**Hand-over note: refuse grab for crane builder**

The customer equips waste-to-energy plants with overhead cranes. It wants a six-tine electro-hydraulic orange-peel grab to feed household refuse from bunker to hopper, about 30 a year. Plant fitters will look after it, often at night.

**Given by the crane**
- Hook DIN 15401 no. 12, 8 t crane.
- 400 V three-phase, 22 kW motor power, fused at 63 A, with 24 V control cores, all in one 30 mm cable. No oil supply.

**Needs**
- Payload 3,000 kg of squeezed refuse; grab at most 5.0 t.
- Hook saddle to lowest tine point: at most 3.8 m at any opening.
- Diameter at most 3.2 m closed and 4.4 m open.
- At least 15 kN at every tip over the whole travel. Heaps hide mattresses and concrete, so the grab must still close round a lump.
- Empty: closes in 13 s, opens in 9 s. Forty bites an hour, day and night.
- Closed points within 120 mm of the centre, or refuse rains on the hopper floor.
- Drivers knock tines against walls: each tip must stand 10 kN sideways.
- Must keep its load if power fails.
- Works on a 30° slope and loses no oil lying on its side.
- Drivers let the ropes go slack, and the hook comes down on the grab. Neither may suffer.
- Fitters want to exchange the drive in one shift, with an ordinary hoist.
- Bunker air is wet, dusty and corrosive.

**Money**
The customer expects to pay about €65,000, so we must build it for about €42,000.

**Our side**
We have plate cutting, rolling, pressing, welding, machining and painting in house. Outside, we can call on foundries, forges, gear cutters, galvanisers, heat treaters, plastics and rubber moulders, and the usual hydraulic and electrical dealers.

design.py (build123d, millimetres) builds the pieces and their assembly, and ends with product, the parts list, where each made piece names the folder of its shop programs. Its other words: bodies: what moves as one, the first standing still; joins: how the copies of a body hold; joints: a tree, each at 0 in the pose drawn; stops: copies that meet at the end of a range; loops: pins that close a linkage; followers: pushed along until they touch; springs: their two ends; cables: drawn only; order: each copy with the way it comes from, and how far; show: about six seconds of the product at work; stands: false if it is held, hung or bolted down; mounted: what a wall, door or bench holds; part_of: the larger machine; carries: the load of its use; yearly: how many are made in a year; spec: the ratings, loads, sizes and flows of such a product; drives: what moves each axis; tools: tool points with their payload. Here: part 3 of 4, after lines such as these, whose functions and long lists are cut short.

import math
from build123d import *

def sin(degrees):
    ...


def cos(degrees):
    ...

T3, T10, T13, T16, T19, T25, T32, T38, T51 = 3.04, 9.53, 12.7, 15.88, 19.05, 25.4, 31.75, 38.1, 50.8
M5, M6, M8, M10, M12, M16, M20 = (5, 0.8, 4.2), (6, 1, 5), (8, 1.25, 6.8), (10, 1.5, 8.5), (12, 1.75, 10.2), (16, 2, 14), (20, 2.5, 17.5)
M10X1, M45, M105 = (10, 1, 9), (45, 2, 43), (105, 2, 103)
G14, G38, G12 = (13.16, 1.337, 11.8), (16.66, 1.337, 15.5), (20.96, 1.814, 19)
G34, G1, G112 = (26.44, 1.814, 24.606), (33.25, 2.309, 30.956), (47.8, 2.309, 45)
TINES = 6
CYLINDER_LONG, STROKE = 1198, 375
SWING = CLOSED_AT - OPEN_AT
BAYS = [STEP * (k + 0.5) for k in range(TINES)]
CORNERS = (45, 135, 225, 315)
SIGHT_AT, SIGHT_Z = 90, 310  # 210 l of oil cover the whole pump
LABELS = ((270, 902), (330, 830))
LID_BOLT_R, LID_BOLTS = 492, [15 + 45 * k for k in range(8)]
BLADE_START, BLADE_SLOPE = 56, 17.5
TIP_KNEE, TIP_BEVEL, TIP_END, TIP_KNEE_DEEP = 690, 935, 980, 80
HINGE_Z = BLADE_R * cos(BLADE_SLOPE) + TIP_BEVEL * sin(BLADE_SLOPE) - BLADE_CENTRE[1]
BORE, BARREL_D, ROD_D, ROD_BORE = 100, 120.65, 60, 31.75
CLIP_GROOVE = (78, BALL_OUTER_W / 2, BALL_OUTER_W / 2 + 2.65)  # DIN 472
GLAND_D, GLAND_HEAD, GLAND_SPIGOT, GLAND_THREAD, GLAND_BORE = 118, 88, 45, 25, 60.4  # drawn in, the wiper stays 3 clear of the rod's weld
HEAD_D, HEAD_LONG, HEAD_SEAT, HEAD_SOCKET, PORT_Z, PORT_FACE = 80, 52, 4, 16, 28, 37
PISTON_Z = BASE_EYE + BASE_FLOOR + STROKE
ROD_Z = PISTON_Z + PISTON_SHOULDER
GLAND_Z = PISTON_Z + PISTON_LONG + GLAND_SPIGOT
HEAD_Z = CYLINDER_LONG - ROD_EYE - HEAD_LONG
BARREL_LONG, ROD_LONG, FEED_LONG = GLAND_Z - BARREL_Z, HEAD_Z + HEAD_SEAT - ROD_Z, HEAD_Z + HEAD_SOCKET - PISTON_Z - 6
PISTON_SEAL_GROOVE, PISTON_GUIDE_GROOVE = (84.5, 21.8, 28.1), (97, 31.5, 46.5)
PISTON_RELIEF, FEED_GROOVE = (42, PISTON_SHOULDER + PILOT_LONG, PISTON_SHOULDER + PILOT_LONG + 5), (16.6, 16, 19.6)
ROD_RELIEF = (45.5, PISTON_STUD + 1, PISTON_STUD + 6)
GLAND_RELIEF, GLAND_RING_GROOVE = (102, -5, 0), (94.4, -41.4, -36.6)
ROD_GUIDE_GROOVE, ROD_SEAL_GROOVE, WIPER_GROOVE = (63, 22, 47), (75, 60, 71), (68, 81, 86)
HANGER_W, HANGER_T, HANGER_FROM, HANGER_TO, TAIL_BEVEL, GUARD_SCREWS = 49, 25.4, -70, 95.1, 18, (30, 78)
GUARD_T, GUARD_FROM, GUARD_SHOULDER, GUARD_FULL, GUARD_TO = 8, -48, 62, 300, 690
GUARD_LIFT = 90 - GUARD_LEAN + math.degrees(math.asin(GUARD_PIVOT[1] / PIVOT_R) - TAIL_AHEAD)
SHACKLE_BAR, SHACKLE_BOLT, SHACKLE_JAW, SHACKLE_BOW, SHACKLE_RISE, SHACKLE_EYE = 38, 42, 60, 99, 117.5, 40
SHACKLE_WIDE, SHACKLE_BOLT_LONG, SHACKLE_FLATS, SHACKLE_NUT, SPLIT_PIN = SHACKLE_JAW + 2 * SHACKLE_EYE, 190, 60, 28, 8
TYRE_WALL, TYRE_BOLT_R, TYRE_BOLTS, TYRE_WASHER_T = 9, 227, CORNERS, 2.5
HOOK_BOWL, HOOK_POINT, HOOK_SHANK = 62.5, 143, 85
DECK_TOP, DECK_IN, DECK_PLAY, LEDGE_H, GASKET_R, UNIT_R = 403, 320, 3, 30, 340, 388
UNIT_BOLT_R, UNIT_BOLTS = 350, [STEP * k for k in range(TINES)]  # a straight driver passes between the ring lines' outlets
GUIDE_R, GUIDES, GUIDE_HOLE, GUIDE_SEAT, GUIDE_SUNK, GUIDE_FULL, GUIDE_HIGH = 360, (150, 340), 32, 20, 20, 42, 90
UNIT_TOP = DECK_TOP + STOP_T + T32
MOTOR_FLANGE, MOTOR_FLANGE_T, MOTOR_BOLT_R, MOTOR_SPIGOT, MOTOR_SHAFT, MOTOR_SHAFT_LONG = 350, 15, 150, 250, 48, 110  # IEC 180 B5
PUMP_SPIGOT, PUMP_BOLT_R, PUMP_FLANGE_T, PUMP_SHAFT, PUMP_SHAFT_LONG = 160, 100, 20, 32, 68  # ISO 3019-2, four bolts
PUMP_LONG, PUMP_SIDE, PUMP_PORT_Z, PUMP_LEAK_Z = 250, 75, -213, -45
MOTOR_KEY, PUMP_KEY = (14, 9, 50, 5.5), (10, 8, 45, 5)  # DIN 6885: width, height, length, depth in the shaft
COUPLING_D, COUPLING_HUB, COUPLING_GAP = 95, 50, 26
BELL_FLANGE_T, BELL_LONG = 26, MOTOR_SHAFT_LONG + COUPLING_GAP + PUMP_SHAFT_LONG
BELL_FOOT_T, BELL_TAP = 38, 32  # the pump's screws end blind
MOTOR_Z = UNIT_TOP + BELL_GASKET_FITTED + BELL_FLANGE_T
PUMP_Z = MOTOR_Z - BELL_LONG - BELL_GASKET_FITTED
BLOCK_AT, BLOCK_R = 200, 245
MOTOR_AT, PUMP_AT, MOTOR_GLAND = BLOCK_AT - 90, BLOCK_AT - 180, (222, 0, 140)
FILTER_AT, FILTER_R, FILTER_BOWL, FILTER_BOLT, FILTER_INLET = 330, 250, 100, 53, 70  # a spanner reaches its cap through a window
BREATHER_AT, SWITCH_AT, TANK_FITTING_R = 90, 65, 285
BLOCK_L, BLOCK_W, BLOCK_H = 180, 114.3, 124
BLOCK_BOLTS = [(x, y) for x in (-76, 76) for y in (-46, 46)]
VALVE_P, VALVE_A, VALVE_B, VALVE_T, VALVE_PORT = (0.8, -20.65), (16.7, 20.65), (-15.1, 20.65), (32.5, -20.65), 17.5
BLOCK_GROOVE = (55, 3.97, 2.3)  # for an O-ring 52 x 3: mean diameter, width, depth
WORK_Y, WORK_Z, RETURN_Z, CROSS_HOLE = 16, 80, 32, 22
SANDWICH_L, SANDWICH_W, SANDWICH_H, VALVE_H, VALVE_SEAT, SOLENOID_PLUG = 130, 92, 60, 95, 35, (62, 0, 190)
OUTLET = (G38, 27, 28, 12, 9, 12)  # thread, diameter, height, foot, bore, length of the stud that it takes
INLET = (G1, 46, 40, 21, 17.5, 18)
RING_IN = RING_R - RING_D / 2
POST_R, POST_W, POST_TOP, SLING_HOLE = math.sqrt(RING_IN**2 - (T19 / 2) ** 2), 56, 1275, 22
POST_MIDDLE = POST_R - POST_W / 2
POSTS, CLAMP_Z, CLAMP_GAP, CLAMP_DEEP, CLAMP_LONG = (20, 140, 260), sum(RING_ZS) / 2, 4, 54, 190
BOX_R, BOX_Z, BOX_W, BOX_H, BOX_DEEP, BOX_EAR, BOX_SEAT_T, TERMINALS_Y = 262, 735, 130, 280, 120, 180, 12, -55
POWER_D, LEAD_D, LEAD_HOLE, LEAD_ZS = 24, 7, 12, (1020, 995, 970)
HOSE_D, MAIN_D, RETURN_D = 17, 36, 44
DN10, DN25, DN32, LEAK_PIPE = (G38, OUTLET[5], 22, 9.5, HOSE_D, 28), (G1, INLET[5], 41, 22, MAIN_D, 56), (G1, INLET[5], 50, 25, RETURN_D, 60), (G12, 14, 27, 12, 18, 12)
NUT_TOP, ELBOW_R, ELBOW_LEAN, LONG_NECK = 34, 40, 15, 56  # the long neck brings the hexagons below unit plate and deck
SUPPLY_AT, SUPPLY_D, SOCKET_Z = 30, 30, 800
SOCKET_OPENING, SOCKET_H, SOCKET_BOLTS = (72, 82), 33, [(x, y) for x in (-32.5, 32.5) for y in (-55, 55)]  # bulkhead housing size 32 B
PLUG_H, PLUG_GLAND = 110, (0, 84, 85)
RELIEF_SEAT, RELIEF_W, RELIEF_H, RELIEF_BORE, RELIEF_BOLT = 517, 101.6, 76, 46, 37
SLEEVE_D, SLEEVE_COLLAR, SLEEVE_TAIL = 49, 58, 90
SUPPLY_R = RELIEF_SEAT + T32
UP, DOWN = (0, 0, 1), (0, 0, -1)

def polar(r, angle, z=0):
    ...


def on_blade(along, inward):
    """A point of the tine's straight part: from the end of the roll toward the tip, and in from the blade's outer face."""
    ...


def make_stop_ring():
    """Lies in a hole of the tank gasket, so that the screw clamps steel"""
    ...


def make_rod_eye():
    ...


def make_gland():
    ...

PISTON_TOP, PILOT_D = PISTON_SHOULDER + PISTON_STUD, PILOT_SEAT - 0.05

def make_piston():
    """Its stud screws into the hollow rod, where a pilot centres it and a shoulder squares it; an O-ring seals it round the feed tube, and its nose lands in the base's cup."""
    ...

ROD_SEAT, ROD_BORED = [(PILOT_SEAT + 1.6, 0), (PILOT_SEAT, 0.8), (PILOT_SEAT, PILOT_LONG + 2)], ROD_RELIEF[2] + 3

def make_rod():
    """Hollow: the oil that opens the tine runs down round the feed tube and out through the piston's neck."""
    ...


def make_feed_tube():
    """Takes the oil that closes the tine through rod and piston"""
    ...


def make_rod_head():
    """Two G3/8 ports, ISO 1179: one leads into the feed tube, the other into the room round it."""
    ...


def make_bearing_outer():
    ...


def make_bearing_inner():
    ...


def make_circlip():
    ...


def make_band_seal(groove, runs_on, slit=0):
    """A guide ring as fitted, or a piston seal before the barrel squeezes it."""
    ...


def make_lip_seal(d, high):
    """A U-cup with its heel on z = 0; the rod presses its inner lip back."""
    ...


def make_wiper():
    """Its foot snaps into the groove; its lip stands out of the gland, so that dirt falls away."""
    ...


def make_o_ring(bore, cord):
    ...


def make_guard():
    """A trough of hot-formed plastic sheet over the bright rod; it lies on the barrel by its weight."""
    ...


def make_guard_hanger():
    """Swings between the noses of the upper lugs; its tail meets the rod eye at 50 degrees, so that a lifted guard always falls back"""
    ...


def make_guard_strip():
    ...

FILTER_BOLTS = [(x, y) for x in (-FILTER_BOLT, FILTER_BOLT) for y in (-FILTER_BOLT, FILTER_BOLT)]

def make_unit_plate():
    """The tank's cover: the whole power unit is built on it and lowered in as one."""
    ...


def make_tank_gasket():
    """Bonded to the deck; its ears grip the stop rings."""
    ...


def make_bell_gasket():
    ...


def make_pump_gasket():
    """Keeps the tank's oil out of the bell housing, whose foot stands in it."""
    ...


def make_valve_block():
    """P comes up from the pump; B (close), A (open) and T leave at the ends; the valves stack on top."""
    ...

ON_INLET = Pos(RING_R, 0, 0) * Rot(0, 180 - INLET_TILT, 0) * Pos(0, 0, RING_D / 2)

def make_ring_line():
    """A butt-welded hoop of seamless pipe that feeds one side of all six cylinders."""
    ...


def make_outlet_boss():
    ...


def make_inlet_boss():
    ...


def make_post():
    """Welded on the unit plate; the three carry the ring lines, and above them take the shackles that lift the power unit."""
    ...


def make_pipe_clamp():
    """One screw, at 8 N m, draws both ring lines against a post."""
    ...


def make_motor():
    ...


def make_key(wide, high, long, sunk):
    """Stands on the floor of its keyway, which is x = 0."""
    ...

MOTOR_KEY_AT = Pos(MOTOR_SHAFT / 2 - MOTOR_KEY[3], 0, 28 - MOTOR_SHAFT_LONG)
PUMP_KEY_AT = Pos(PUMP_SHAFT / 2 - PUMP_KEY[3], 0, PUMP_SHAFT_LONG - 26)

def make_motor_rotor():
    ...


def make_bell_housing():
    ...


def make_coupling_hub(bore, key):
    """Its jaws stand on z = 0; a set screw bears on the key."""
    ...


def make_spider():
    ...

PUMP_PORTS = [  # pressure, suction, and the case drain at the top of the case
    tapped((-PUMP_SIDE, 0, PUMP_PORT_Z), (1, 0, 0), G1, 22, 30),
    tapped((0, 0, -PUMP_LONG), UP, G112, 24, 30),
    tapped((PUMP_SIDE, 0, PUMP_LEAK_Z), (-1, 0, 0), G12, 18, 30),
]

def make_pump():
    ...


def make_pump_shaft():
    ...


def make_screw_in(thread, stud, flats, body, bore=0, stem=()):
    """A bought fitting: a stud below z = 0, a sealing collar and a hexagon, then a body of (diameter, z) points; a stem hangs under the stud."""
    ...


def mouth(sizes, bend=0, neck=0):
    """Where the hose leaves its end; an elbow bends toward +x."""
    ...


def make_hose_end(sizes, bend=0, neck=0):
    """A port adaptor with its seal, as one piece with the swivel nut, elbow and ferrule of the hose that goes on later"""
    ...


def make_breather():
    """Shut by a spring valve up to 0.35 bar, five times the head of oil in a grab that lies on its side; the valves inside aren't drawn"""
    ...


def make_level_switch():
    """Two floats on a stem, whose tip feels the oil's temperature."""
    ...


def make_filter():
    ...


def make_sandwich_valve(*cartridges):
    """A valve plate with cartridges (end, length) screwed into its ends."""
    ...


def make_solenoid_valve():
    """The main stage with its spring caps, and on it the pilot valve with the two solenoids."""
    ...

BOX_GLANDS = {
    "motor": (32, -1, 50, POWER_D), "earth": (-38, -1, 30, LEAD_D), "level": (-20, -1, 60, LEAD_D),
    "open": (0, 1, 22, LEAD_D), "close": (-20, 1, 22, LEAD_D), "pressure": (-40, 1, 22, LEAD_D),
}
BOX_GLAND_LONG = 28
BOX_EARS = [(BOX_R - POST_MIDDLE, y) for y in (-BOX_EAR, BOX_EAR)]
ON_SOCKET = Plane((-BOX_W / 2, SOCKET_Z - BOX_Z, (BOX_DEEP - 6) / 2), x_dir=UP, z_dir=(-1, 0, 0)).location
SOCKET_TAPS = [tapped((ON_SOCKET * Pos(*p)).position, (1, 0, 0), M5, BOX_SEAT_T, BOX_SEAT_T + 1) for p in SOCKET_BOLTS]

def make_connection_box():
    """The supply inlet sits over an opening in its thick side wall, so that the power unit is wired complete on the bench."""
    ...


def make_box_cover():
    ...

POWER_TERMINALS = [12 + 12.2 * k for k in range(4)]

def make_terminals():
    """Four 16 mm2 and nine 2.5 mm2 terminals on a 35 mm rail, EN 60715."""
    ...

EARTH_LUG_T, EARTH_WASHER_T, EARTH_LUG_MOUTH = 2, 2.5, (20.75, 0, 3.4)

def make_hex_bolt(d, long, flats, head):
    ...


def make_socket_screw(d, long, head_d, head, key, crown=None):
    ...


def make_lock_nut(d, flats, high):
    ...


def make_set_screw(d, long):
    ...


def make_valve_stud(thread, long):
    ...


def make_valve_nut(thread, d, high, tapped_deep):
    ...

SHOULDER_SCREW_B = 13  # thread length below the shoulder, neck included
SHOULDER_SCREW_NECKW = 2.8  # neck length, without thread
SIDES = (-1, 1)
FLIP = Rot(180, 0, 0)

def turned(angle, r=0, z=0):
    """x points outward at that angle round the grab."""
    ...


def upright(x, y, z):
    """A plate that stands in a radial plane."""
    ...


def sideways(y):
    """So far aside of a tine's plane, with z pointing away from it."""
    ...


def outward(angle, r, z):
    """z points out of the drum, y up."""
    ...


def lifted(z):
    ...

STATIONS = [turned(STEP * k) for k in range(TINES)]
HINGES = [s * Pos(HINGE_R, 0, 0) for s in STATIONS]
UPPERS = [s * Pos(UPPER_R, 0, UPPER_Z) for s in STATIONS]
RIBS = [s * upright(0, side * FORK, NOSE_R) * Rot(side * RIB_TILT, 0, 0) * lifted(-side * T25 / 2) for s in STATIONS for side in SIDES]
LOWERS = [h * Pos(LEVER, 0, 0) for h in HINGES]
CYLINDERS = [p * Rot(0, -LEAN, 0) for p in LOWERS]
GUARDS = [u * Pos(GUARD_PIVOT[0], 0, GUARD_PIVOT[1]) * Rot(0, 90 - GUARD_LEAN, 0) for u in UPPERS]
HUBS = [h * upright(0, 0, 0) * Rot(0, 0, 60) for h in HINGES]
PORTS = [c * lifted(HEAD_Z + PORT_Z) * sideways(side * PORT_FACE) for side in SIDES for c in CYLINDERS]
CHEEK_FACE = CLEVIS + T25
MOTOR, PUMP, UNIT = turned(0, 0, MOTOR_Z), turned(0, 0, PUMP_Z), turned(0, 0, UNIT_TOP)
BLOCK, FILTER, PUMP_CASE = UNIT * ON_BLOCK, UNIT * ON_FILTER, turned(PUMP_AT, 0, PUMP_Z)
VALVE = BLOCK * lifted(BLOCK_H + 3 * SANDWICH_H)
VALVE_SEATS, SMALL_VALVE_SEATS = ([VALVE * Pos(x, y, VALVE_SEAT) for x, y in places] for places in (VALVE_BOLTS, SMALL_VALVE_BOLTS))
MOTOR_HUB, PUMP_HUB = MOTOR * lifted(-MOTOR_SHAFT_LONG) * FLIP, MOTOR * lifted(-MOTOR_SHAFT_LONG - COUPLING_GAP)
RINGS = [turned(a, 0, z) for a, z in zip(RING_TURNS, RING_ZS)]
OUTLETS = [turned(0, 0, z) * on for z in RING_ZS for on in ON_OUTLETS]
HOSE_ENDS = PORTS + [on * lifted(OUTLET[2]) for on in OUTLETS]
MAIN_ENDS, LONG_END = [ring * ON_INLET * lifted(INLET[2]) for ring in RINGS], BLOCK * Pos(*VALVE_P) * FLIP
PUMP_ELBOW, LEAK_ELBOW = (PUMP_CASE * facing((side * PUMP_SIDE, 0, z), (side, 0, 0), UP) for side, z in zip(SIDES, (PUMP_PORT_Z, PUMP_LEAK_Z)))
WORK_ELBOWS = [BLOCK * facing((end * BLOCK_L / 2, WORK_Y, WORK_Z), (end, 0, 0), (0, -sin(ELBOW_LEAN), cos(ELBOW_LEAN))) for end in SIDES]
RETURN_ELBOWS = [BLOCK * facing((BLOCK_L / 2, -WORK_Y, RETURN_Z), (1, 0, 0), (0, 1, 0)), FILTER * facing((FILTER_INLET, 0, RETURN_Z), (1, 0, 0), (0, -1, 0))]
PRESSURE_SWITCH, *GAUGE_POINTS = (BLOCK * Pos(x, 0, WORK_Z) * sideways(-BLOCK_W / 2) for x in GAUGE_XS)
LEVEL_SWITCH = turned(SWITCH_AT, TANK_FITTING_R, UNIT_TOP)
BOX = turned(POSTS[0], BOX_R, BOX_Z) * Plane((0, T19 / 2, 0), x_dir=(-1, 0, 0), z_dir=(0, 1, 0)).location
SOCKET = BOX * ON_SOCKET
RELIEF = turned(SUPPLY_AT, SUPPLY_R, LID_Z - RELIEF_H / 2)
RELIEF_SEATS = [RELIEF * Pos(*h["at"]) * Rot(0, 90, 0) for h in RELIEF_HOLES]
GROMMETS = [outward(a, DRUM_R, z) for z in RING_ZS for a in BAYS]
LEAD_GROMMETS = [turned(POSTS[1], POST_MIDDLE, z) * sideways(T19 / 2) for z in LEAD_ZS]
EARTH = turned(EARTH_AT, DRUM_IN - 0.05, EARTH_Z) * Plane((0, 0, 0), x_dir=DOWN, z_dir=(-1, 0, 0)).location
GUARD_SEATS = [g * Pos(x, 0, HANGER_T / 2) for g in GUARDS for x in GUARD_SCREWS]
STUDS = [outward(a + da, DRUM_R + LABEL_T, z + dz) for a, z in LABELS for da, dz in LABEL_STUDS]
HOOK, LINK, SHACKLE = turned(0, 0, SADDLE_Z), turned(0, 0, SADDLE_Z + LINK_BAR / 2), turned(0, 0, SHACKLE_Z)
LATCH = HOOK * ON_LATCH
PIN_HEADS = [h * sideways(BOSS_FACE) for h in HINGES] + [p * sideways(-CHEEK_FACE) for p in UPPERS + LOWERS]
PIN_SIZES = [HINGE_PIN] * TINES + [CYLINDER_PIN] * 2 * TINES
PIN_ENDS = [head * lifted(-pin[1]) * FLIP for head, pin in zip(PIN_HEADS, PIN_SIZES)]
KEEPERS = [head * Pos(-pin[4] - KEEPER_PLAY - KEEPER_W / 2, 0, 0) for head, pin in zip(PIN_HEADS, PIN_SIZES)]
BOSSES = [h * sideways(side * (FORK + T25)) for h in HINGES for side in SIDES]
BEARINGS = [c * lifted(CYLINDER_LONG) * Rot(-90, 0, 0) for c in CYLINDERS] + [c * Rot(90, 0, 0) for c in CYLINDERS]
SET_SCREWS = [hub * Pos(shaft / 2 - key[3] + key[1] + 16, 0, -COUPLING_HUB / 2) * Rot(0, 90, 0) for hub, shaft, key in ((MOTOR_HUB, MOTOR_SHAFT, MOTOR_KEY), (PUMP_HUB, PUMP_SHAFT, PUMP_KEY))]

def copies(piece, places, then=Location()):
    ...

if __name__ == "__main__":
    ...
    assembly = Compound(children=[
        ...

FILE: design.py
        *copies(make_gland(), CYLINDERS, lifted(GLAND_Z)),  # Gland
        *copies(make_piston(), CYLINDERS, lifted(PISTON_Z)),  # Piston
        *copies(make_rod(), CYLINDERS, lifted(ROD_Z)),  # Rod
        *copies(make_feed_tube(), CYLINDERS, lifted(HEAD_Z + HEAD_SOCKET - FEED_LONG)),  # Feed tube
        *copies(make_rod_head(), CYLINDERS, lifted(HEAD_Z)),  # Rod head
        *copies(make_rod_eye(), BEARINGS[:TINES]),  # Rod eye
        *copies(make_bearing_outer(), BEARINGS),  # Bearing outer ring
        *copies(make_bearing_inner(), BEARINGS),  # Bearing inner ring
        *copies(make_circlip(), BEARINGS, lifted(CLIP_GROOVE[1])),  # Circlip
        *copies(make_band_seal(PISTON_SEAL_GROOVE, BORE + 2), CYLINDERS, lifted(PISTON_Z + PISTON_SEAL_GROOVE[1])),  # Piston seal
        *copies(make_band_seal(PISTON_GUIDE_GROOVE, BORE - 0.08, slit=3), CYLINDERS, lifted(PISTON_Z + PISTON_GUIDE_GROOVE[1])),  # Piston guide ring
        *copies(make_o_ring(12, 2.5), CYLINDERS, lifted(PISTON_Z + sum(FEED_GROOVE[1:]) / 2)),  # Feed O-ring
        *copies(make_o_ring(94, 3.5), CYLINDERS, lifted(GLAND_Z + sum(GLAND_RING_GROOVE[1:]) / 2)),  # Gland O-ring
        *copies(make_band_seal(ROD_GUIDE_GROOVE, ROD_D + 0.08, slit=3), CYLINDERS, lifted(GLAND_Z + ROD_GUIDE_GROOVE[1])),  # Rod guide ring
        *copies(make_lip_seal(ROD_SEAL_GROOVE[0], 10), CYLINDERS, lifted(GLAND_Z + ROD_SEAL_GROOVE[2] - 0.5) * FLIP),  # Rod seal
        *copies(make_wiper(), CYLINDERS, lifted(GLAND_Z + WIPER_GROOVE[1])),  # Wiper
        *copies(make_hose_end(DN10), HOSE_ENDS),  # Hose end
        *copies(make_guard_hanger(), GUARDS),  # Guard hanger
        *copies(make_guard(), GUARDS, lifted(HANGER_T / 2)),  # Guard
        *copies(make_guard_strip(), GUARDS, lifted(HANGER_T / 2 + GUARD_T)),  # Guard strip
        *copies(make_socket_screw(8, 25, 14, 4.4, 5, crown=7), GUARD_SEATS, lifted(GUARD_T + T3)),  # Guard screw
        *copies(make_hex_bolt(12, 120, 18, 7.5), GUARDS, sideways(-CHEEK_FACE)),  # Guard bolt
        *copies(make_lock_nut(12, 18, 10.8), GUARDS, sideways(CHEEK_FACE)),  # Guard nut
        turned(0, 0, DECK_TOP) * make_tank_gasket(),  # Tank gasket-1
        *copies(make_stop_ring(), [turned(a, UNIT_BOLT_R, DECK_TOP) for a in UNIT_BOLTS]),  # Stop ring
        UNIT * lifted(-T32) * make_unit_plate(),  # Unit plate-1
        *copies(make_socket_screw(12, 55, 18, 12, 10), [turned(a, UNIT_BOLT_R, UNIT_TOP) for a in UNIT_BOLTS]),  # Unit screw
        MOTOR * Rot(0, 0, MOTOR_AT) * make_motor(),  # Motor-1
        MOTOR * make_motor_rotor(),  # Motor rotor-1
        MOTOR * MOTOR_KEY_AT * make_key(*MOTOR_KEY),  # Motor key-1
        MOTOR_HUB * make_coupling_hub(MOTOR_SHAFT, MOTOR_KEY),  # Motor hub-1
        PUMP_HUB * make_spider(),  # Spider-1
        PUMP_HUB * make_coupling_hub(PUMP_SHAFT, PUMP_KEY),  # Pump hub-1
        *copies(make_set_screw(8, 16), SET_SCREWS),  # Set screw
        PUMP * PUMP_KEY_AT * make_key(*PUMP_KEY),  # Pump key-1
        PUMP * make_pump_shaft(),  # Pump shaft-1
        PUMP_CASE * make_pump(),  # Pump-1
        PUMP_CASE * make_pump_gasket(),  # Pump gasket-1
        MOTOR * make_bell_housing(),  # Bell housing-1
        UNIT * make_bell_gasket(),  # Bell gasket-1
        *copies(make_hex_bolt(16, 60, 24, 10), [turned(MOTOR_AT + a, MOTOR_BOLT_R, MOTOR_Z + MOTOR_FLANGE_T) for a in CORNERS]),  # Motor bolt
        *copies(make_socket_screw(16, 50, 24, 16, 14), [turned(PUMP_AT + a, PUMP_BOLT_R, PUMP_Z - PUMP_FLANGE_T) * FLIP for a in CORNERS]),  # Pump screw
        PUMP * lifted(-PUMP_LONG) * FLIP * make_screw_in(G112, 20, 60, [(100, 12), (100, 105)]),  # Suction strainer-1
        BLOCK * make_valve_block(),  # Valve block-1
        BLOCK * Pos(*VALVE_P, BLOCK_GROOVE[2] / 2) * make_o_ring(52, 3),  # Block O-ring-1
        *copies(make_socket_screw(10, 140, 16, 10, 8), [BLOCK * Pos(x, y, BLOCK_H) for x, y in BLOCK_BOLTS]),  # Block screw
        BLOCK * lifted(BLOCK_H) * make_sandwich_valve((-1, 68), (1, 68)),  # Shock valve-1
        BLOCK * lifted(BLOCK_H + SANDWICH_H) * make_sandwich_valve((-1, 62), (1, 62)),  # Check valve-1
        BLOCK * lifted(BLOCK_H + 2 * SANDWICH_H) * make_sandwich_valve((1, 68)),  # Relief valve-1
        VALVE * make_solenoid_valve(),  # Solenoid valve-1
        *copies(make_valve_stud(M10, 245), VALVE_SEATS, lifted(14)),  # Valve stud
        *copies(make_valve_nut(M10, 16, 28, 19), VALVE_SEATS),  # Valve nut
        *copies(make_valve_stud(M6, 240), SMALL_VALVE_SEATS, lifted(12)),  # Small valve stud
        *copies(make_valve_nut(M6, 10, 20, 15), SMALL_VALVE_SEATS),  # Small valve nut
        PRESSURE_SWITCH * make_screw_in(G14, 12, 24, [(30, 12), (30, 62)]),  # Pressure switch-1
        *copies(make_screw_in(G14, 12, 19, [(16, 12), (16, 20), (20, 20), (20, 38)]), GAUGE_POINTS),  # Gauge point
        FILTER * make_filter(),  # Return filter-1
        *copies(make_socket_screw(10, 25, 16, 10, 8), [FILTER * Pos(x, y, 12) for x, y in FILTER_BOLTS]),  # Filter screw
        turned(BREATHER_AT, TANK_FITTING_R, UNIT_TOP) * make_breather(),  # Breather-1
        LEVEL_SWITCH * make_level_switch(),  # Level switch-1
        *copies(make_hose_end(DN25), MAIN_ENDS),  # Main hose end
        LONG_END * make_hose_end(DN25, neck=LONG_NECK),  # Long hose end-1
        PUMP_ELBOW * make_hose_end(DN25, 45),  # Pump hose end-1
        *copies(make_hose_end(DN25, 90), WORK_ELBOWS),  # Work hose end
        *copies(make_hose_end(DN32, 45), RETURN_ELBOWS),  # Return hose end
        LEAK_ELBOW * make_hose_end(LEAK_PIPE, 90),  # Case drain-1
        *copies(make_post(), [turned(a) * upright(POST_R, 0, UNIT_TOP) for a in POSTS]),  # Post
        *copies(make_ring_line(), RINGS),  # Ring line
        *copies(make_outlet_boss(), OUTLETS),  # Outlet boss
        *copies(make_inlet_boss(), RINGS, ON_INLET),  # Inlet boss
        *copies(make_pipe_clamp(), [turned(a) * upright(RING_IN, 0, CLAMP_Z) for a in POSTS]),  # Pipe clamp
        *copies(make_socket_screw(8, 70, 13, 8, 6), [outward(a, RING_IN + CLAMP_DEEP, CLAMP_Z) for a in POSTS]),  # Clamp screw
        BOX * make_connection_box(),  # Connection box-1
        BOX * Pos(0, TERMINALS_Y, 6) * make_terminals(),  # Terminals-1
        BOX * lifted(BOX_DEEP - 6) * make_box_cover(),  # Box cover-1
        *copies(make_socket_screw(8, 20, 13, 8, 6), [BOX * Pos(x, y, 6) for x, y in BOX_EARS]),  # Box screw
    ])


# ---------------------------------------------------------------- Product

EACH = range(1, TINES + 1)
S355, WEAR, ALLOY = "structural steel S355", "wear steel 450 HB", "alloy steel 42CrMo4"
ORANGE, ZINC = "#dd5f10 paint", "zinc steel"


def point(place, x=0, y=0, z=0):
    return list((place * Pos(x, y, z)).position)


def way(place, x=0, y=0, z=0):
    return list(((place * Pos(x, y, z)).position - place.position).normalized())


def named(piece, count, first=1):
    return [f"{piece}-{n}" for n in range(first, first + count)]


def pair(piece, n):
    """The two copies that belong to tine n."""
    return named(piece, 2, 2 * n - 1)


def numbered(n, *pieces):
    return [f"{piece}-{n}" for piece in pieces]


def made(material, finish, *names):
    return {name: {"folder": name.lower().replace(" ", "_"), "material": material, "finish": finish} for name in names}


def bought(name, material, finish, grams, *threads):
    return {"bought": name, "material": material, "finish": finish, "grams": grams} | ({"threads": list(threads)} if threads else {})


def stud(thread, long, start=0):
    return {"male": True, "d": thread[0], "pitch": thread[1], "from": [0, 0, -start], "to": [0, 0, -long]}


def port(thread, at, along, deep):
    return {"male": False, "d": thread[0], "pitch": thread[1], "from": list(at), "to": list(Vector(at) + Vector(along) * deep)}


def ports(holes):
    return [port((h["tap"], h["pitch"]), h["at"], h["along"], h["tap_depth"]) for h in holes]


MOTOR_NAME = "IEC induction motor 180L B5, 22 kW, 1470 rpm, 400 V 41 A, IP55, with thermal protector (PTC thermistors)"
PUMP_NAME = "axial piston pump 71 cm3, 280 bar, with regulators set to 160 bar and 22 kW"
BEARING_NAME = "spherical plain bearing GEEW 50 ES-2RS"
BOX_NAME = "connection box IP66 with cable glands, earth stud and rail terminals, 690 V 76 A"
CONNECTOR_NAME = "heavy-duty connector size 32 B with locking levers, 4 x 80 A 690 V + 18 x 16 A + earth, IP65"

pieces = {
    **made(S355, ORANGE, "Drum", "Floor", "Deck", "Top flange", "Left hinge lug", "Right hinge lug", "Hinge boss", "Ring plate", "Rib", "Rib cap", "Upper lug", "Keeper",
           "Deck ledge", "Strain relief", "Lid", "Lid hub", "Lid rib", "Lifting lug", "Lug gusset", "Web", "Cheek", "Tine gusset", "Hinge tube", "Hinge disc", "Pin disc",
           "Base eye", "Cylinder base", "Barrel", "Gland", "Rod head", "Rod eye", "Guard hanger"),
    **made(S355, "dark grey paint", "Unit plate", "Post"),
    **made(WEAR, ORANGE, "Blade", "Tip"),
    **made(ALLOY, ORANGE, "Hinge pin", "Cylinder pin"),
    **made(S355, "steel", "Piston", "Feed tube"),
    **made(S355, ZINC, "Valve block", "Ring line", "Outlet boss", "Inlet boss", "Pipe clamp", "Stop ring", "Guide pin"),
    **made(S355, "#4d4a42 paint", "Guard strip"),
    **made("steel C45", "chrome", "Rod"),
    **made("phosphor bronze", "phosphor bronze", "Hinge bush"),
    **made("aluminium 5052-H32", "#6b6d6a paint", "Data plate"),
    **made("aluminium 5052-H32", "#3a2c24 paint", "Rib tag"),
    **made("PP", "#4d4a42 plastic", "Guard"),
    **made("rubber NBR", "black rubber", "Tank gasket"),
    "Hook": bought("crane hook DIN 15401 no. 12, with nose for a latch", "steel", "#33332f paint", 50000),
    "Hook latch": bought("safety latch for hook DIN 15401 no. 12", "steel", "#33332f paint", 290),
    "Latch spring": bought("torsion spring of the safety latch, wire 2", "stainless spring steel 301", "stainless steel", 7) | {"flexible": True},
    "Latch bolt": bought("shoulder screw 10 x 50, M8, ISO 7379, 12.9", "alloy steel 12.9", "blackened steel", 45.1, stud(M8, SHOULDER_SCREW_B, SHOULDER_SCREW_NECKW)),
    "Latch nut": {"bought": "ISO7040 M8", "finish": "blackened steel"},
    "Master link": bought("master link 32 x 200 x 110, grade 8, EN 1677-4, 11.2 t", "steel", "#b3202a paint", 3900),
    "Shackle": bought("bow of a 17 t shackle, EN 13889", "steel", "#b3202a paint", 6200),
    "Shackle bolt": bought("bolt of a 17 t shackle, 42 x 190, with split pin hole", "steel", "#b3202a paint", 2600, stud((SHACKLE_BOLT, 4.5), SHACKLE_BOLT_LONG, SHACKLE_WIDE - 2)),
    "Shackle nut": bought("nut of a 17 t shackle, M42", "steel", ZINC, 380, port((SHACKLE_BOLT, 4.5), (0, 0, 0), UP, SHACKLE_NUT)),
    "Split pin": bought("opened split pin ISO1234 8 x 63, in 42 mm pin, zinc-plated steel", "mild steel", ZINC, 29) | {"set": True},

    "Lower tyre": bought("car tyre 165/80 R14", "rubber", "black rubber", 7000),
    "Upper tyre": bought("trailer tyre 6.00-9", "rubber", "black rubber", 6500),
    "Tyre bolt": {"bought": "ISO4017 M10x40"},
    "Tyre nut": {"bought": "ISO7040 M10"},
    "Tyre washer": bought("large washer ISO7093 M10, 30 x 2.5", "steel", ZINC, 12),
    "Lid washer": bought("wedge-lock washer pair M20, DIN 25201, 21.4 x 39 x 3.4", "steel", ORANGE, 20),
    "Lock washer": bought("wedge-lock washer pair M16, DIN 25201, 17 x 25.4 x 3.4", "steel", ORANGE, 7),
    "Earth washer": bought("wedge-lock washer pair M8, DIN 25201, 8.7 x 13.5 x 2.5", "steel", ZINC, 1.5),
    "Earth screw": {"bought": "ISO4762 M8x16"},
    "Earth lug": bought("bare ring terminal 10 mm2, M8", "copper, tinned", "tin", 3.4),
    "Lid bolt": {"bought": "ISO4017 M20x70", "finish": ORANGE},
    "Pin bolt": {"bought": "ISO4017 M16x35", "finish": ORANGE},
    "Motor bolt": {"bought": "ISO4017 M16x60"},
    "Guard bolt": bought("hexagon bolt with shank, ISO 4014, M12 x 120, 8.8", "steel", ORANGE, 120, stud(M12, 120, 90)),
    "Guard nut": {"bought": "ISO7040 M12"},
    "Guard screw": {"bought": "ISO7380 M8x25"},
    "Inlet screw": {"bought": "ISO4762 M5x16"},
    "Valve stud": bought("stud M10 x 245, 12.9, for ISO 4401-07 valve stacks", "steel", "blackened steel", 150, stud(M10, 245)),
    "Valve nut": bought("sleeve nut M10, 16 x 28, with hexagon socket, for valve stacks", "steel", "blackened steel", 30, port(M10, (0, 0, 0), UP, 19)),
    "Small valve stud": bought("stud M6 x 240, 12.9, for ISO 4401-07 valve stacks", "steel", "blackened steel", 53, stud(M6, 240)),
    "Small valve nut": bought("sleeve nut M6, 10 x 20, with hexagon socket, for valve stacks", "steel", "blackened steel", 8, port(M6, (0, 0, 0), UP, 15)),
    "Box screw": {"bought": "ISO4762 M8x20"},
    "Relief screw": {"bought": "ISO4762 M10x80"},
    "Relief nut": {"bought": "ISO7040 M10"},
    "Clamp screw": {"bought": "ISO4762 M8x70"},
    "Filter screw": {"bought": "ISO4762 M10x25"},
    "Block screw": {"bought": "ISO4762 M10x140"},
    "Unit screw": {"bought": "ISO4762 M12x55"},
    "Pump screw": {"bought": "ISO4762 M16x50"},
    "Set screw": {"bought": "ISO4026 M8x16"},
    "Drive stud": bought("round-head grooved drive stud, ISO 8746, 4 x 10", "steel", ZINC, 1.4),
    "Grease nipple": bought("grease nipple M10x1, DIN 71412 A, straight", ZINC, ZINC, 6.1, stud(M10X1, 5.5)),
    "Grommet": bought("slit rubber grommet for a 30 mm hole, bore 18, 16 mm wall", "rubber NBR", "black rubber", 14),
    "Cable sleeve": bought("rubber bend protector with clamping collars, for a 30 mm cable", "rubber CR", "black rubber", 290),
    "Lead grommet": bought("rubber grommet for a 12 mm hole, bore 7, 19 mm wall", "rubber NBR", "black rubber", 3),
    "Sight glass": bought("oil sight glass R3/4", "brass", "brass", 80, stud(G34, 16)),  # seals in its taper thread, ISO 7-1, drawn parallel
    "Drain plug": bought("magnetic drain plug G3/4 with captive seal", "steel", ZINC, 90, stud(G34, 16)),
    "Bearing outer ring": bought(BEARING_NAME, "bearing steel 100Cr6", "blackened steel", 260),
    "Bearing inner ring": bought(BEARING_NAME, "bearing steel 100Cr6", "blackened steel", 380),
    "Circlip": bought("internal circlip DIN 472, 75 x 2.5", "spring steel", "blackened steel", 21) | {"flexible": True},
    "Piston seal": bought("double-acting piston seal 100 x 84.5 x 6.3, polyurethane, 400 bar", "TPU", "blue", 15),
    "Piston guide ring": bought("split guide ring 100 x 97 x 15", "PTFE", "brown plastic", 25) | {"flexible": True},
    "Rod guide ring": bought("split guide ring 60 x 63 x 25", "PTFE", "brown plastic", 26) | {"flexible": True},
    "Rod seal": bought("hydraulic rod seal 60 x 75 x 10, polyurethane u-cup, 400 bar", "TPU", "blue", 15),
    "Wiper": bought("wiper seal 60 x 68 x 5/8, polyurethane", "TPU", "blue", 4),
    "Feed O-ring": {"bought": "ORING 12x2.5", "material": "rubber NBR"},  # 90 Shore A
    "Gland O-ring": {"bought": "ORING 94x3.5", "material": "rubber NBR"},  # 90 Shore A
    "Block O-ring": {"bought": "ORING 52x3", "material": "rubber NBR"},
    "Bell gasket": bought("flat gasket for bell housing 350, 1.5 thick", "rubber NBR", "green", 110),
    "Pump gasket": bought("flat gasket for flange ISO 3019-2 160, four holes, 1.5 thick", "rubber NBR", "green", 30),
    "Hose end": bought("hydraulic hose end DN10 with swivel nut and G3/8 adaptor, 330 bar", ZINC, ZINC, 150, stud(G38, OUTLET[5])),
    "Main hose end": bought("hydraulic hose end DN25 with swivel nut and G1 adaptor, 280 bar", ZINC, ZINC, 700, stud(G1, INLET[5])),
    "Long hose end": bought("hydraulic hose end DN25 with swivel nut and extra long G1 adaptor, 280 bar", ZINC, ZINC, 1100, stud(G1, INLET[5])),
    "Pump hose end": bought("hydraulic hose end DN25, 45 degree elbow, with swivel nut and G1 adaptor, 280 bar", ZINC, ZINC, 800, stud(G1, INLET[5])),
    "Work hose end": bought("hydraulic hose end DN25, 90 degree elbow, with swivel nut and G1 adaptor, 280 bar", ZINC, ZINC, 900, stud(G1, INLET[5])),
    "Return hose end": bought("hydraulic hose end DN32, 45 degree elbow, with swivel nut and G1 adaptor, 160 bar", ZINC, ZINC, 1250, stud(G1, INLET[5])),
    "Case drain": bought("standpipe elbow 15 x 1.5 with swivel nut and G1/2 adaptor", ZINC, ZINC, 180, stud(G12, LEAK_PIPE[1])),
    "Motor": bought(MOTOR_NAME, "cast iron", "#4a5560 paint", 130000),
    "Motor rotor": bought(MOTOR_NAME, "steel C45", "steel", 50000),
    "Motor key": bought("parallel key DIN 6885 A 14 x 9 x 50", "steel C45", "steel", 46),
    "Pump key": bought("parallel key DIN 6885 A 10 x 8 x 45", "steel C45", "steel", 27),
    "Motor hub": bought("jaw coupling hub, size 42, bore 48", "steel", "blackened steel", 2300, port(M8, (COUPLING_D / 2, 0, -COUPLING_HUB / 2), (-1, 0, 0), 19.5)),
    "Pump hub": bought("jaw coupling hub, size 42, bore 32", "steel", "blackened steel", 2600, port(M8, (COUPLING_D / 2, 0, -COUPLING_HUB / 2), (-1, 0, 0), 28)),
    "Spider": bought("jaw coupling spider, size 42, 265 N m", "TPU", "red plastic", 90),
    "Pump": bought(PUMP_NAME, "cast iron", "dark grey paint", 34000, *ports(PUMP_PORTS)),
    "Pump shaft": bought(PUMP_NAME, "steel", "steel", 1100),
    "Bell housing": bought("bell housing 350 x 204, IEC 180 to ISO 3019-2 160, oil-tight", "aluminium", "aluminium", 8000, *[port(M16, polar(PUMP_BOLT_R, PUMP_AT + a, -BELL_LONG), UP, BELL_TAP) for a in CORNERS]),
    "Suction strainer": bought("suction strainer G1 1/2, 130 l/min", "stainless steel 304", "stainless steel", 600, stud(G112, 20)),
    "Shock valve": bought("sandwich twin pressure relief valve ISO 4401-07, A and B to T, set to 180 bar", "cast iron", "blackened steel", 5600),
    "Relief valve": bought("sandwich pressure relief valve ISO 4401-07, P to T, set to 180 bar", "cast iron", "blackened steel", 5100),
    "Check valve": bought("sandwich twin counterbalance valve with free-flow checks, ISO 4401-07, pilot ratio 8:1, A 70 bar, B 210 bar, 240 l/min", "cast iron", "blackened steel", 5600),
    "Solenoid valve": bought("pilot-operated 4/3 solenoid valve ISO 4401-07, all ports open at centre, with preload valve, 300 l/min, 315 bar, 24 V 30 W, with plugs", "cast iron", "#27508c paint", 9500),
    "Pressure switch": bought("pressure switch G1/4, 150 bar, 24 V, with plug", "stainless steel 304", "stainless steel", 180, stud(G14, 12)),
    "Gauge point": bought("gauge coupling M16 x 2 with cap, G1/4", ZINC, ZINC, 80, stud(G14, 12)),
    "Return filter": bought("tank-top return filter with seal and element, 200 l/min, 10 um", "aluminium", "aluminium", 3800, port(G1, (FILTER_INLET, 0, RETURN_Z), (-1, 0, 0), 22)),
    "Breather": bought("pressurising filler breather G3/4 with 0.35 bar relief valve and suction valve", "PA6", "black plastic", 160, stud(G34, 16)),
    "Level switch": bought("oil level and temperature switch G3/4, two floats, 24 V, with plug", "brass", "brass", 470, stud(G34, 16)),
    "Connection box": bought(BOX_NAME, "aluminium", "light grey paint", 2300, *ports(SOCKET_TAPS)),
    "Box cover": bought(BOX_NAME, "aluminium", "light grey paint", 580),
    "Terminals": bought(BOX_NAME, "PA6 V0", "grey plastic", 350),
    "Supply inlet": bought(CONNECTOR_NAME, "aluminium", "grey paint", 500),
    "Supply plug": bought(CONNECTOR_NAME, "aluminium", "grey paint", 750),
}
pieces["Barrel"]["threads"] = [port(M105, (0, 0, BARREL_LONG), DOWN, GLAND_THREAD)]
pieces["Gland"]["threads"] = [stud(M105, GLAND_THREAD, -GLAND_RELIEF[1])]
pieces["Rod"]["threads"] = [port(M45, (0, 0, ROD_SEAT[-1][1]), UP, ROD_RELIEF[1] - ROD_SEAT[-1][1])]
pieces["Piston"]["threads"] = [stud(M45, -PISTON_TOP, -PISTON_RELIEF[2])]


def put(what, direction=UP, travel=100):
    return {"put": [what] if isinstance(what, str) else what, "from": list(direction), "travel": travel}


def put_on(what, place, travel=100):
    """Comes in along the z of its place."""
    return put(what, way(place, z=1), travel)


def group(name, first, *steps):
    return {"group": name, "steps": [{"put": [first] if isinstance(first, str) else first}, *steps]}


def frame_steps(n):
    """Welds the lugs and ribs of tine n to the drum."""
    out = way(STATIONS[n - 1], x=1)
    return [
        put(numbered(n, "Left hinge lug", "Right hinge lug"), out),
        *[put_on(f"Hinge boss-{k}", BOSSES[k - 1], 40) for k in (2 * n - 1, 2 * n)],
        put(pair("Rib", n), out, 320), put(f"Rib cap-{n}", out, 150), put(pair("Upper lug", n), out, 150),
        *[put_on(f"Keeper-{k}", KEEPERS[k - 1], 20) for k in (n, TINES + n)],
    ]


def pin_steps(k, pin, disc):
    """Pushes pin k of the eighteen in, and locks it."""
    return [put_on(pin, PIN_HEADS[k - 1], PIN_SIZES[k - 1][1] + 15), *[put_on(copy, PIN_ENDS[k - 1], travel) for copy, travel in ((disc, 20), (f"Lock washer-{k}", 20), (f"Pin bolt-{k}", 40))]]


def tine_steps(n):
    """Welds tine n, bonds its bushes in and hinges it to the body."""
    hinge = HINGES[n - 1]
    sides = list(zip((2 * n - 1, 2 * n), (way(hinge, y=side) for side in SIDES)))
    return [
        group(f"tine {n}", f"Web-{n}",
              put(f"Hinge tube-{n}", way(hinge, x=-1, z=0.5)),
              *[put(f"Cheek-{k}", side) for k, side in sides],
              *[put(f"Tine gusset-{k}", side) for k, side in sides],
              put(f"Blade-{n}", way(hinge, x=1, z=-0.3), 1400),
              put(f"Tip-{n}", way(hinge, x=-cos(BLADE_SLOPE), z=-sin(BLADE_SLOPE)), 520),
              put_on(f"Keeper-{2 * TINES + n}", KEEPERS[2 * TINES + n - 1], 20),
              *[put(f"Hinge bush-{k}", side) for k, side in sides],
              put(f"Grease nipple-{n}", way(HUBS[n - 1], x=1))),
        put(f"@tine {n}", way(hinge, x=1), 900),
        *pin_steps(n, f"Hinge pin-{n}", f"Hinge disc-{n}"),
    ]


def cylinder_steps(n):
    """Builds cylinder n, pins it at both ends and hangs its guard."""
    axis, guard, low = CYLINDERS[n - 1], GUARDS[n - 1], TINES + n
    up, down = way(axis, z=1), way(axis, z=-1)
    return [
        group(f"barrel {n}", f"Barrel-{n}", put(f"Cylinder base-{n}", down), put(f"Base eye-{n}", down),
              put(numbered(low, "Bearing outer ring", "Bearing inner ring"), way(axis, y=-1)), put(f"Circlip-{low}", way(axis, y=-1))),
        group(f"gland {n}", f"Gland-{n}", put(f"Rod guide ring-{n}", down), put(f"Rod seal-{n}", up), put(f"Wiper-{n}", up), put(f"Gland O-ring-{n}", down)),
        group(f"piston {n}", f"Piston-{n}", put(f"Feed O-ring-{n}", down), put(f"Piston seal-{n}", down), put(f"Piston guide ring-{n}", up, 120)),
        group(f"cylinder {n}", f"Rod head-{n}", put(f"Rod eye-{n}", up), put(f"Feed tube-{n}", down), put(f"Rod-{n}", down, 620),
              put(numbered(n, "Bearing outer ring", "Bearing inner ring"), way(axis, y=1)), put(f"Circlip-{n}", way(axis, y=1)),
              put(f"@gland {n}", down, 200), put(f"@piston {n}", down, 150), put(f"@barrel {n}", down, 150),
              *[put_on(f"Hose end-{k}", PORTS[k - 1], 30) for k in (n, low)]),
        {"put": [f"@cylinder {n}"], "from": way(STATIONS[n - 1], x=1, z=0.38), "travel": 500},
        *pin_steps(TINES + n, f"Cylinder pin-{n}", f"Pin disc-{n}"),
        *pin_steps(TINES + low, f"Cylinder pin-{low}", f"Pin disc-{low}"),
        *[put_on(f"Grease nipple-{k}", PIN_HEADS[k - 1], 20) for k in (TINES + n, TINES + low)],
        group(f"guard {n}", f"Guard hanger-{n}", *[put_on(what, guard) for what in (f"Guard-{n}", f"Guard strip-{n}", pair("Guard screw", n))]),
        put_on(f"@guard {n}", guard, 150),
        put(f"Guard bolt-{n}", way(guard, y=-1), 130), put(f"Guard nut-{n}", way(guard, y=1), 30),
    ]


def ring_steps(n):
    outlets = range(TINES * (n - 1) + 1, TINES * n + 1)
    return group(f"ring line {n}", f"Ring line-{n}", *[put_on(f"Outlet boss-{k}", OUTLETS[k - 1]) for k in outlets], put_on(f"Inlet boss-{n}", MAIN_ENDS[n - 1]),
                 *[put_on(f"Hose end-{2 * TINES + k}", OUTLETS[k - 1]) for k in outlets])


order = [
    group("deck", "Deck-1", put(named("Guide pin", len(GUIDES)))),
    group("frame", "Drum-1", put("Deck ledge-1", DOWN, 520), put("@deck", UP, 900), put("Floor-1", DOWN),
          *[step for n in EACH for step in frame_steps(n)],
          *[put(pair("Ring plate", n), polar(1, BAYS[n - 1]), 300) for n in EACH],
          put("Top flange-1")),
    {"put": ["@frame"]},
    put("Drain plug-1", DOWN), put("Sight glass-1", polar(1, SIGHT_AT)),
    *[put(f"Data plate-{k}", polar(1, a)) for k, (a, _) in enumerate(LABELS, 1)], put_on("Rib tag-1", RIBS[0], 20),
    *[put_on(f"Drive stud-{k}", place, 20) for k, place in enumerate(STUDS, 1)],
    group("pump", ["Pump-1", "Pump shaft-1"], put("Pump key-1", (1, 0, 0)), put("Pump hub-1"), put("Set screw-2", (1, 0, 0)), put("Spider-1"),
          put("Pump gasket-1", UP, 120), put("Bell housing-1", UP, 120), put(named("Pump screw", 4), DOWN, 60), put("Suction strainer-1", DOWN)),
    group("motor", ["Motor-1", "Motor rotor-1"], put("Motor key-1", (1, 0, 0)), put("Motor hub-1", DOWN), put("Set screw-1", (1, 0, 0))),
    ring_steps(1), ring_steps(2),
    group("block", "Valve block-1", put("Block O-ring-1", DOWN)),
    group("power unit", "Unit plate-1", put(named("Post", 3)), *[put_on(f"Lead grommet-{k}", place, 30) for k, place in enumerate(LEAD_GROMMETS, 1)],
          put("Bell gasket-1"), put("@pump", UP, 1400), put("@motor", UP, 950),
          *[{"put": [f"Motor bolt-{k}"], "path": [[0, 0, 62], polar(60, MOTOR_AT + a)]} for k, a in enumerate(CORNERS, 1)],
          put("@block"), put(named("Block screw", 4), UP, 120), put("Return filter-1", UP, 420), put(named("Filter screw", 4)),
          put("Long hose end-1", DOWN), put_on("Pump hose end-1", PUMP_ELBOW, 25), put_on("Case drain-1", LEAK_ELBOW, 25),
          *[put_on(f"{kind} hose end-{k}", place, 25) for kind, places in (("Return", RETURN_ELBOWS), ("Work", WORK_ELBOWS)) for k, place in enumerate(places, 1)],
          put(named("Valve stud", 4) + named("Small valve stud", 2)), *[put(f"{kind} valve-1", UP, 250) for kind in ("Shock", "Check", "Relief", "Solenoid")],
          put(named("Valve nut", 4) + named("Small valve nut", 2)),
          put_on(["Pressure switch-1", *named("Gauge point", 2)], PRESSURE_SWITCH), {"put": ["Breather-1"], "path": [[0, 0, 25], polar(150, BREATHER_AT)]}, put("Level switch-1", UP, 400),
          put_on(["Connection box-1", "Terminals-1", "Box cover-1"], BOX, 20), put_on(named("Box screw", 2), BOX, 25),
          put_on("Supply inlet-1", SOCKET), put_on(named("Inlet screw", 4), SOCKET),
          put("@ring line 1", UP, 250), put("@ring line 2", UP, 150),
          *[put(f"{piece}-{k}", polar(1, a)) for k, a in enumerate(POSTS, 1) for piece in ("Pipe clamp", "Clamp screw")],
          *[put_on(f"Main hose end-{k}", place, 25) for k, place in enumerate(MAIN_ENDS, 1)]),
    put("Tank gasket-1", UP, 900), put(named("Stop ring", len(UNIT_BOLTS))), put("@power unit", UP, 1450), put(named("Unit screw", len(UNIT_BOLTS)), UP, 900),
    *[put_on(f"Grommet-{k}", place, 40) for k, place in enumerate(GROMMETS, 1)],
    *[put_on(copy, EARTH, 25) for copy in numbered(1, "Earth lug", "Earth washer", "Earth screw")],
    put_on("Supply plug-1", SOCKET),
    *[put_on(what, RELIEF_SEATS[0]) for what in ("Strain relief-1", "Cable sleeve-1", "Strain relief-2", named("Relief screw", 4))],
    {"put": named("Relief nut", 2), "path": [polar(-20, SUPPLY_AT), [0, 0, -80], polar(300, SUPPLY_AT)]},
    *[step for n in EACH for step in tine_steps(n)],
    *[step for n in EACH for step in cylinder_steps(n)],
    group("lid", "Lid-1", put("Lid hub-1", DOWN), put(named("Lid rib", TINES), DOWN, 150), put("Lifting lug-1"), put(named("Lug gusset", 4), UP, 150)),
    put("@lid", UP, 150), put(named("Lid washer", len(LID_BOLTS))), put(named("Lid bolt", len(LID_BOLTS))),
    group("link", "Master link-1", {"put": ["Shackle-1"], "turn": {"at": point(SHACKLE, z=SHACKLE_RISE), "axis": [1, 0, 0], "angle": 90}, "path": [[0, 0, 33], [0, -45, 0], [0, 0, 10], [0, -160, 0]]}),
    put("@link", UP, 150), put("Shackle bolt-1", (0, 1, 0), 200), put("Shackle nut-1", (0, -1, 0)), put("Split pin-1"),
    group("tyres", "Lower tyre-1", put("Upper tyre-1"),
          *[{"put": [copy], "path": [[0, 0, lift], polar(-TYRE_BOLT_R, a), [0, 0, 250]]} for k, a in enumerate(TYRE_BOLTS, 1)
            for copy, lift in ((f"Tyre washer-{k}", 45), (f"Tyre bolt-{k}", 70), (f"Tyre washer-{len(TYRE_BOLTS) + k}", -45), (f"Tyre nut-{k}", -45))]),
    put("@tyres", UP, 500),
    {"put": ["Hook-1"], "turn": {"at": point(HOOK, y=6, z=HOOK_BOWL), "axis": [1, 0, 0], "angle": 90}, "path": [[0, 0, -20], [0, 85, 0], [0, 40, 60], [0, 0, 200]]},
    put("Latch spring-1", (0, -1, 0)), {"put": ["Hook latch-1"], "turn": {"at": point(LATCH), "axis": [1, 0, 0], "angle": 10}, "path": [[0, -8, 0], [0, -8, 36], [0, -120, 0]]},
    put("Latch bolt-1", (-1, 0, 0)), put("Latch nut-1", (1, 0, 0)),
]


def copies_in(steps):
    return [copy for step in steps for copy in (copies_in(step["steps"]) if "group" in step else step["put"]) if copy[0] != "@"]


def hinge(name, on, moves, place, axis, **more):
    return {"name": name, "type": "hinge", "on": on, "moves": moves, "at": point(place), "axis": list(axis), **more}


def welds(piece, *others):
    return [[piece, other, "weld"] for other in others]


bodies = {
    "hook": numbered(1, "Hook", "Latch bolt", "Latch nut", "Latch spring"),
    "latch": ["Hook latch-1"],
    "link": numbered(1, "Master link", "Shackle", "Shackle bolt", "Shackle nut", "Split pin"),  # the link also rocks in the shackle
    "rotor": numbered(1, "Motor rotor", "Motor key", "Motor hub", "Spider", "Pump hub", "Pump key", "Pump shaft") + named("Set screw", 2),
}
joints = [
    hinge("latch", "hook", "latch", LATCH, (1, 0, 0), range=[0, 30]),
    hinge("swing", "hook", "link", LINK, (1, 0, 0), range=[-35, 35], holds_by="load", slack=True),  # the link rocks both ways in the hook
    hinge("sway", "link", "body", SHACKLE, (0, 1, 0), range=[-6, 6], holds_by="load"),  # then the link leans on the upper tyre
    hinge("motor", "body", "rotor", MOTOR, UP),
]

# Welds are MAG, in jigs: fillets of 10 on body, tines and rods, 12 round the lifting lug and 6 on the keepers; full-penetration welds
# at the drum's seam, the tips, the barrels' feet and both eyes of each cylinder. The ring lines are TIG welded. No bead is drawn
joins = [
    *welds("Drum-1", "Floor-1", "Deck ledge-1", "Top flange-1"),
    *welds("Deck-1", "Deck ledge-1"),  # the same weld fills the gap to the drum
    *[[pin, "Deck-1", "press"] for pin in named("Guide pin", len(GUIDES))], ["Tank gasket-1", "Deck-1", "glue"],
    *welds("Lid-1", "Lifting lug-1", *named("Lug gusset", 4), "Lid hub-1", *named("Lid rib", TINES)),
    *welds("Lifting lug-1", *named("Lug gusset", 4)), *welds("Lid hub-1", *named("Lid rib", TINES)),
    *welds("Unit plate-1", *named("Post", 3)),
    *[weld for n in (1, 2) for weld in welds(f"Ring line-{n}", f"Inlet boss-{n}", *named("Outlet boss", TINES, TINES * (n - 1) + 1))],
    *[[copy, "Drum-1", "press"] for copy in named("Drive stud", len(STUDS))], ["Rib tag-1", "Rib-1", "glue"],
    ["Shackle-1", "Master link-1", "linked"], ["Lower tyre-1", "Lid-1", "rests"],
]

# The pump's 160 bar gives each cylinder 125 kN and each closed tip 26 kN; the relief and shock valves give way at 180 bar, 141 kN.
# 100 l/min closes the empty grab in 11 s and opens it in 7 s, when 156 l/min flows back. Above 115 bar the pump slows the tines to keep to 22 kW.
# The ends of the stroke stop the tines: stud, rod, gland and eyes bear a blow of 350 kN there before they yield.
# The brake of the cylinders is the pair of counterbalance valves that all six share: they hold the load, and keep the falling tines from running ahead of the pump.
drives = [{"joint": "motor", "by": ["Motor-1", "Motor rotor-1"], "rated": 143, "peak": 400, "speed": 8820}]
stops = [{"joint": "latch", "at": 0, "between": ["Hook latch-1", "Hook-1"]}]
loops, followers, tools = [], [], []

for n in EACH:
    low, opens = TINES + n, way(STATIONS[n - 1], y=-1)
    bodies[f"tine {n}"] = [*numbered(n, "Web", "Blade", "Tip", "Hinge tube", "Grease nipple"), *pair("Cheek", n), *pair("Tine gusset", n), *pair("Hinge bush", n),
                           *numbered(low, "Cylinder pin", "Pin disc", "Bearing inner ring"), *numbered(TINES + low, "Keeper", "Lock washer", "Pin bolt", "Grease nipple")]
    bodies[f"rod {n}"] = [*numbered(n, "Rod", "Rod head", "Rod eye", "Feed tube", "Piston", "Piston seal", "Feed O-ring", "Bearing outer ring", "Circlip", "Hose end"),
                          f"Piston guide ring-{n}", f"Hose end-{low}"]
    bodies[f"barrel {n}"] = [*numbered(n, "Barrel", "Cylinder base", "Base eye", "Gland", "Gland O-ring", "Rod guide ring", "Rod seal", "Wiper"),
                             *numbered(low, "Bearing outer ring", "Circlip")]
    bodies[f"guard {n}"] = [*numbered(n, "Guard hanger", "Guard", "Guard strip"), *pair("Guard screw", n)]
    joints += [
        hinge(f"tine {n}", "body", f"tine {n}", HINGES[n - 1], opens, range=[0, SWING]),
        hinge(f"upper pin {n}", "body", f"rod {n}", UPPERS[n - 1], opens),
        {"name": f"cylinder {n}", "type": "slide", "on": f"rod {n}", "moves": f"barrel {n}", "at": point(CYLINDERS[n - 1], z=ROD_Z), "axis": way(CYLINDERS[n - 1], z=1), "range": [0, STROKE]},
        hinge(f"guard {n}", "body", f"guard {n}", GUARDS[n - 1], opens, range=[-8, GUARD_LIFT]),
    ]
    loops.append({"between": [f"barrel {n}", f"tine {n}"], "at": point(LOWERS[n - 1]), "axis": opens})
    stops += [{"joint": f"cylinder {n}", "at": 0, "between": numbered(n, "Gland", "Piston")}, {"joint": f"cylinder {n}", "at": STROKE, "between": numbered(n, "Cylinder base", "Piston")}]
    stops.append({"joint": f"guard {n}", "at": GUARD_LIFT, "between": numbered(n, "Guard hanger", "Rod eye")})
    followers.append({"joint": f"guard {n}", "between": numbered(n, "Guard", "Barrel"), "toward": -1})
    drives.append({"joint": f"cylinder {n}", "by": numbered(n, "Piston", "Barrel"), "rated": 125000, "peak": 141000, "speed": 35, "brake": True})
    tools.append({"on": f"Tip-{n}", "at": point(HINGES[n - 1] * upright(0, 0, 0), *on_blade(TIP_END, 18)), "payload_kg": 3000 / TINES})
    joins += [
        *welds("Drum-1", *pair("Rib", n), f"Rib cap-{n}", *pair("Upper lug", n), *pair("Ring plate", n)),
        *welds(f"Left hinge lug-{n}", "Drum-1", *numbered(2 * n - 1, "Hinge boss", "Rib"), *pair("Ring plate", (n - 2) % TINES + 1)),
        *welds(f"Right hinge lug-{n}", "Drum-1", *numbered(2 * n, "Hinge boss", "Rib"), *pair("Ring plate", n)),
        *welds(f"Rib cap-{n}", *pair("Rib", n), *pair("Upper lug", n)), *welds("Top flange-1", *pair("Upper lug", n)),
        *welds(f"Keeper-{n}", f"Hinge boss-{2 * n}"), *welds(f"Keeper-{low}", f"Upper lug-{2 * n - 1}"), *welds(f"Keeper-{TINES + low}", f"Cheek-{2 * n - 1}"),
        *welds(f"Web-{n}", *numbered(n, "Hinge tube", "Blade", "Tip"), *pair("Cheek", n)), *welds(f"Tip-{n}", f"Blade-{n}"),
        *welds(f"Hinge tube-{n}", *pair("Cheek", n), *pair("Tine gusset", n)),
        *[[cheek, gusset, "weld"] for cheek, gusset in zip(pair("Cheek", n), pair("Tine gusset", n))],
        *[[bush, f"Hinge tube-{n}", "glue"] for bush in pair("Hinge bush", n)],
        *welds(f"Cylinder base-{n}", *numbered(n, "Barrel", "Base eye")), *welds(f"Rod head-{n}", *numbered(n, "Rod eye", "Rod")),
        [f"Feed tube-{n}", f"Rod head-{n}", "solder"],  # silver-brazed by torch
        [f"Piston-{n}", f"Rod-{n}", "glue"],  # high-strength thread locker
        [f"Bearing outer ring-{n}", f"Rod eye-{n}", "press"], [f"Bearing outer ring-{low}", f"Base eye-{n}", "press"],
    ]

bodies["body"] = [copy for copy in copies_in(order) if not any(copy in others for others in bodies.values())]


def leaves(place, z=0, body="body"):
    return [body, point(place, z=z), way(place, z=1)]


def enters(place, z=0, body="body"):
    return [body, point(place, z=z), way(place, z=-1)]


def passes(angle, r, z, outward_by, round_by, up_by):
    """A point of a cable on the body, with its heading: outward, anticlockwise and up."""
    return ["body", point(turned(angle, r, z)), way(turned(angle), outward_by, round_by, up_by)]


def cable(d, *through, finish="black rubber"):
    return {"d": d, "finish": finish, "through": list(through)}


def from_terminals(gland):
    x, end, z, _ = BOX_GLANDS[gland]
    return [["body", point(BOX, x, y, z), way(BOX, y=end)] for y in (TERMINALS_Y + end * 30, end * (BOX_H / 2 + BOX_GLAND_LONG))]


def to_terminals(x):
    """A core from the back of the supply inlet to the terminal at x."""
    return cable(LEAD_D, enters(SOCKET * Pos(0, 0.8 * x - 12)), ["body", point(BOX, x, TERMINALS_Y + 30, ON_SOCKET.position.Z), DOWN])


def through_post(gland, z):
    """A control lead runs from the box anticlockwise round the motor, and through a grommet in the second post."""
    r = POST_MIDDLE - BOX_GLANDS[gland][0] / 2
    return [*from_terminals(gland), passes(50, r + 20, z, -0.3, 1, 0), passes(95, POST_MIDDLE, z, 0, 1, 0), *[leaves(LEAD_GROMMETS[LEAD_ZS.index(z)], at) for at in (-T19 - 5, 5)]]


# Supply, all from the crane's cabinet through one cable, 4 x 10 + 12 x 1.5 mm2. The cabinet holds the 63 A fuses, contactor, overload and
# thermistor relays; its emergency stop drops the contactor and both solenoids, and the counterbalance valves then hold the load.
# The motor starts unloaded and runs only for a move. A bite leaves about 75 kJ in the oil, 0.8 kW at 40 bites an hour, which drum, lugs and ribs shed.
#   400 V three-phase, 41 A: plug, inlet, terminals, motor lead (with the thermistor pair), motor.
#   Earth: plug, inlet, the box's earth stud; from there one core to the motor, and one wire to the drum's earth screw, on bare metal.
#   24 V DC, 1.5 A, fused 4 A: relay outputs "close" and "open", terminals, one lead to each solenoid.
#   24 V DC, 20 mA: inputs for the pressure switch (grab closed) and the oil level and temperature switch, one lead each.
#     Its lower float and its thermostat stop the motor at once; its upper float is read only while the grab hangs open, and bars the next bite.
# Oil: tank, strainer, pump, P with its relief valve, solenoid valve, counterbalance valves, B or A with its shock valve, ring line, hoses, cylinders;
# back by T and the filter. The pump's leak oil leaves by the case drain, whose open end stands above its flange and under the oil.
# The pressure hoses are SAE 100R19, 280 bar: DN10 bends to a radius of 65, DN25 to 150. The return hose, DN32, is SAE 100R4 and bends to 200.
cables = [
    cable(SUPPLY_D, ["body", point(SOCKET * lifted(SOCKET_H), *PLUG_GLAND), UP], passes(SUPPLY_AT, 500, 985, 0.8, 0, 0.7), passes(SUPPLY_AT, SUPPLY_R, 1090, 0, 0, 1),
          leaves(RELIEF, RELIEF_H / 2 + SLEEVE_TAIL), ["body", [630, 260, HINGE_Z + 1570], [1, -0.15, 0.25]], ["hook", [960, 150, HINGE_Z + 1860], [0, -0.2, 1]],
          ["hook", [730, 60, HINGE_Z + 2300], [-0.7, -0.15, 0.7]], ["hook", [390, 0, HINGE_Z + 2560], [-0.85, -0.1, 0.5]], finish="#1f4a38 rubber"),
    *[to_terminals(x) for x in (*POWER_TERMINALS, -20)],  # the last is the bundle of control cores
    cable(POWER_D, *from_terminals("motor"), passes(62, 228, 470, 0, 1, 0), passes(82, 222, 480, 0, 1, 0.25), passes(MOTOR_AT, MOTOR_GLAND[0], MOTOR_Z + MOTOR_GLAND[2], 0, 0, 1)),
    cable(LEAD_D, *through_post("open", LEAD_ZS[0]), passes(BLOCK_AT - 5, 232, LEAD_ZS[0], 0, 1, 0), enters(VALVE * Pos(SOLENOID_PLUG[0], 0), SOLENOID_PLUG[2])),
    cable(LEAD_D, *through_post("close", LEAD_ZS[1]), passes(BLOCK_AT - 28, 236, LEAD_ZS[1], 0.2, 1, 0), enters(VALVE * Pos(-SOLENOID_PLUG[0], 0), SOLENOID_PLUG[2])),
    cable(LEAD_D, *through_post("pressure", LEAD_ZS[2]), passes(BLOCK_AT - 22, 285, 945, 0.6, 1, -0.3),
          ["body", point(PRESSURE_SWITCH, 0, 280, 48), DOWN], ["body", point(PRESSURE_SWITCH, 0, 15, 48), DOWN]),
    cable(LEAD_D, *from_terminals("level"), passes(44, 292, 525, 0, 1, 0), passes(57, 288, 550, 0, 1, 0), enters(LEVEL_SWITCH, 70)),
    cable(LEAD_D, *from_terminals("earth"), passes(22, 350, 480, 1, -0.6, 0), ["body", point(EARTH, *EARTH_LUG_MOUTH), UP], finish="#7da52b plastic"),
    cable(MAIN_D, leaves(PUMP_ELBOW * mouth(DN25, 45)), enters(LONG_END * mouth(DN25, neck=LONG_NECK))),
    *[cable(MAIN_D, leaves(elbow * mouth(DN25, 90)), enters(end * mouth(DN25))) for elbow, end in zip(WORK_ELBOWS, MAIN_ENDS)],
    cable(RETURN_D, leaves(RETURN_ELBOWS[0] * mouth(DN32, 45)), enters(RETURN_ELBOWS[1] * mouth(DN32, 45))),
]
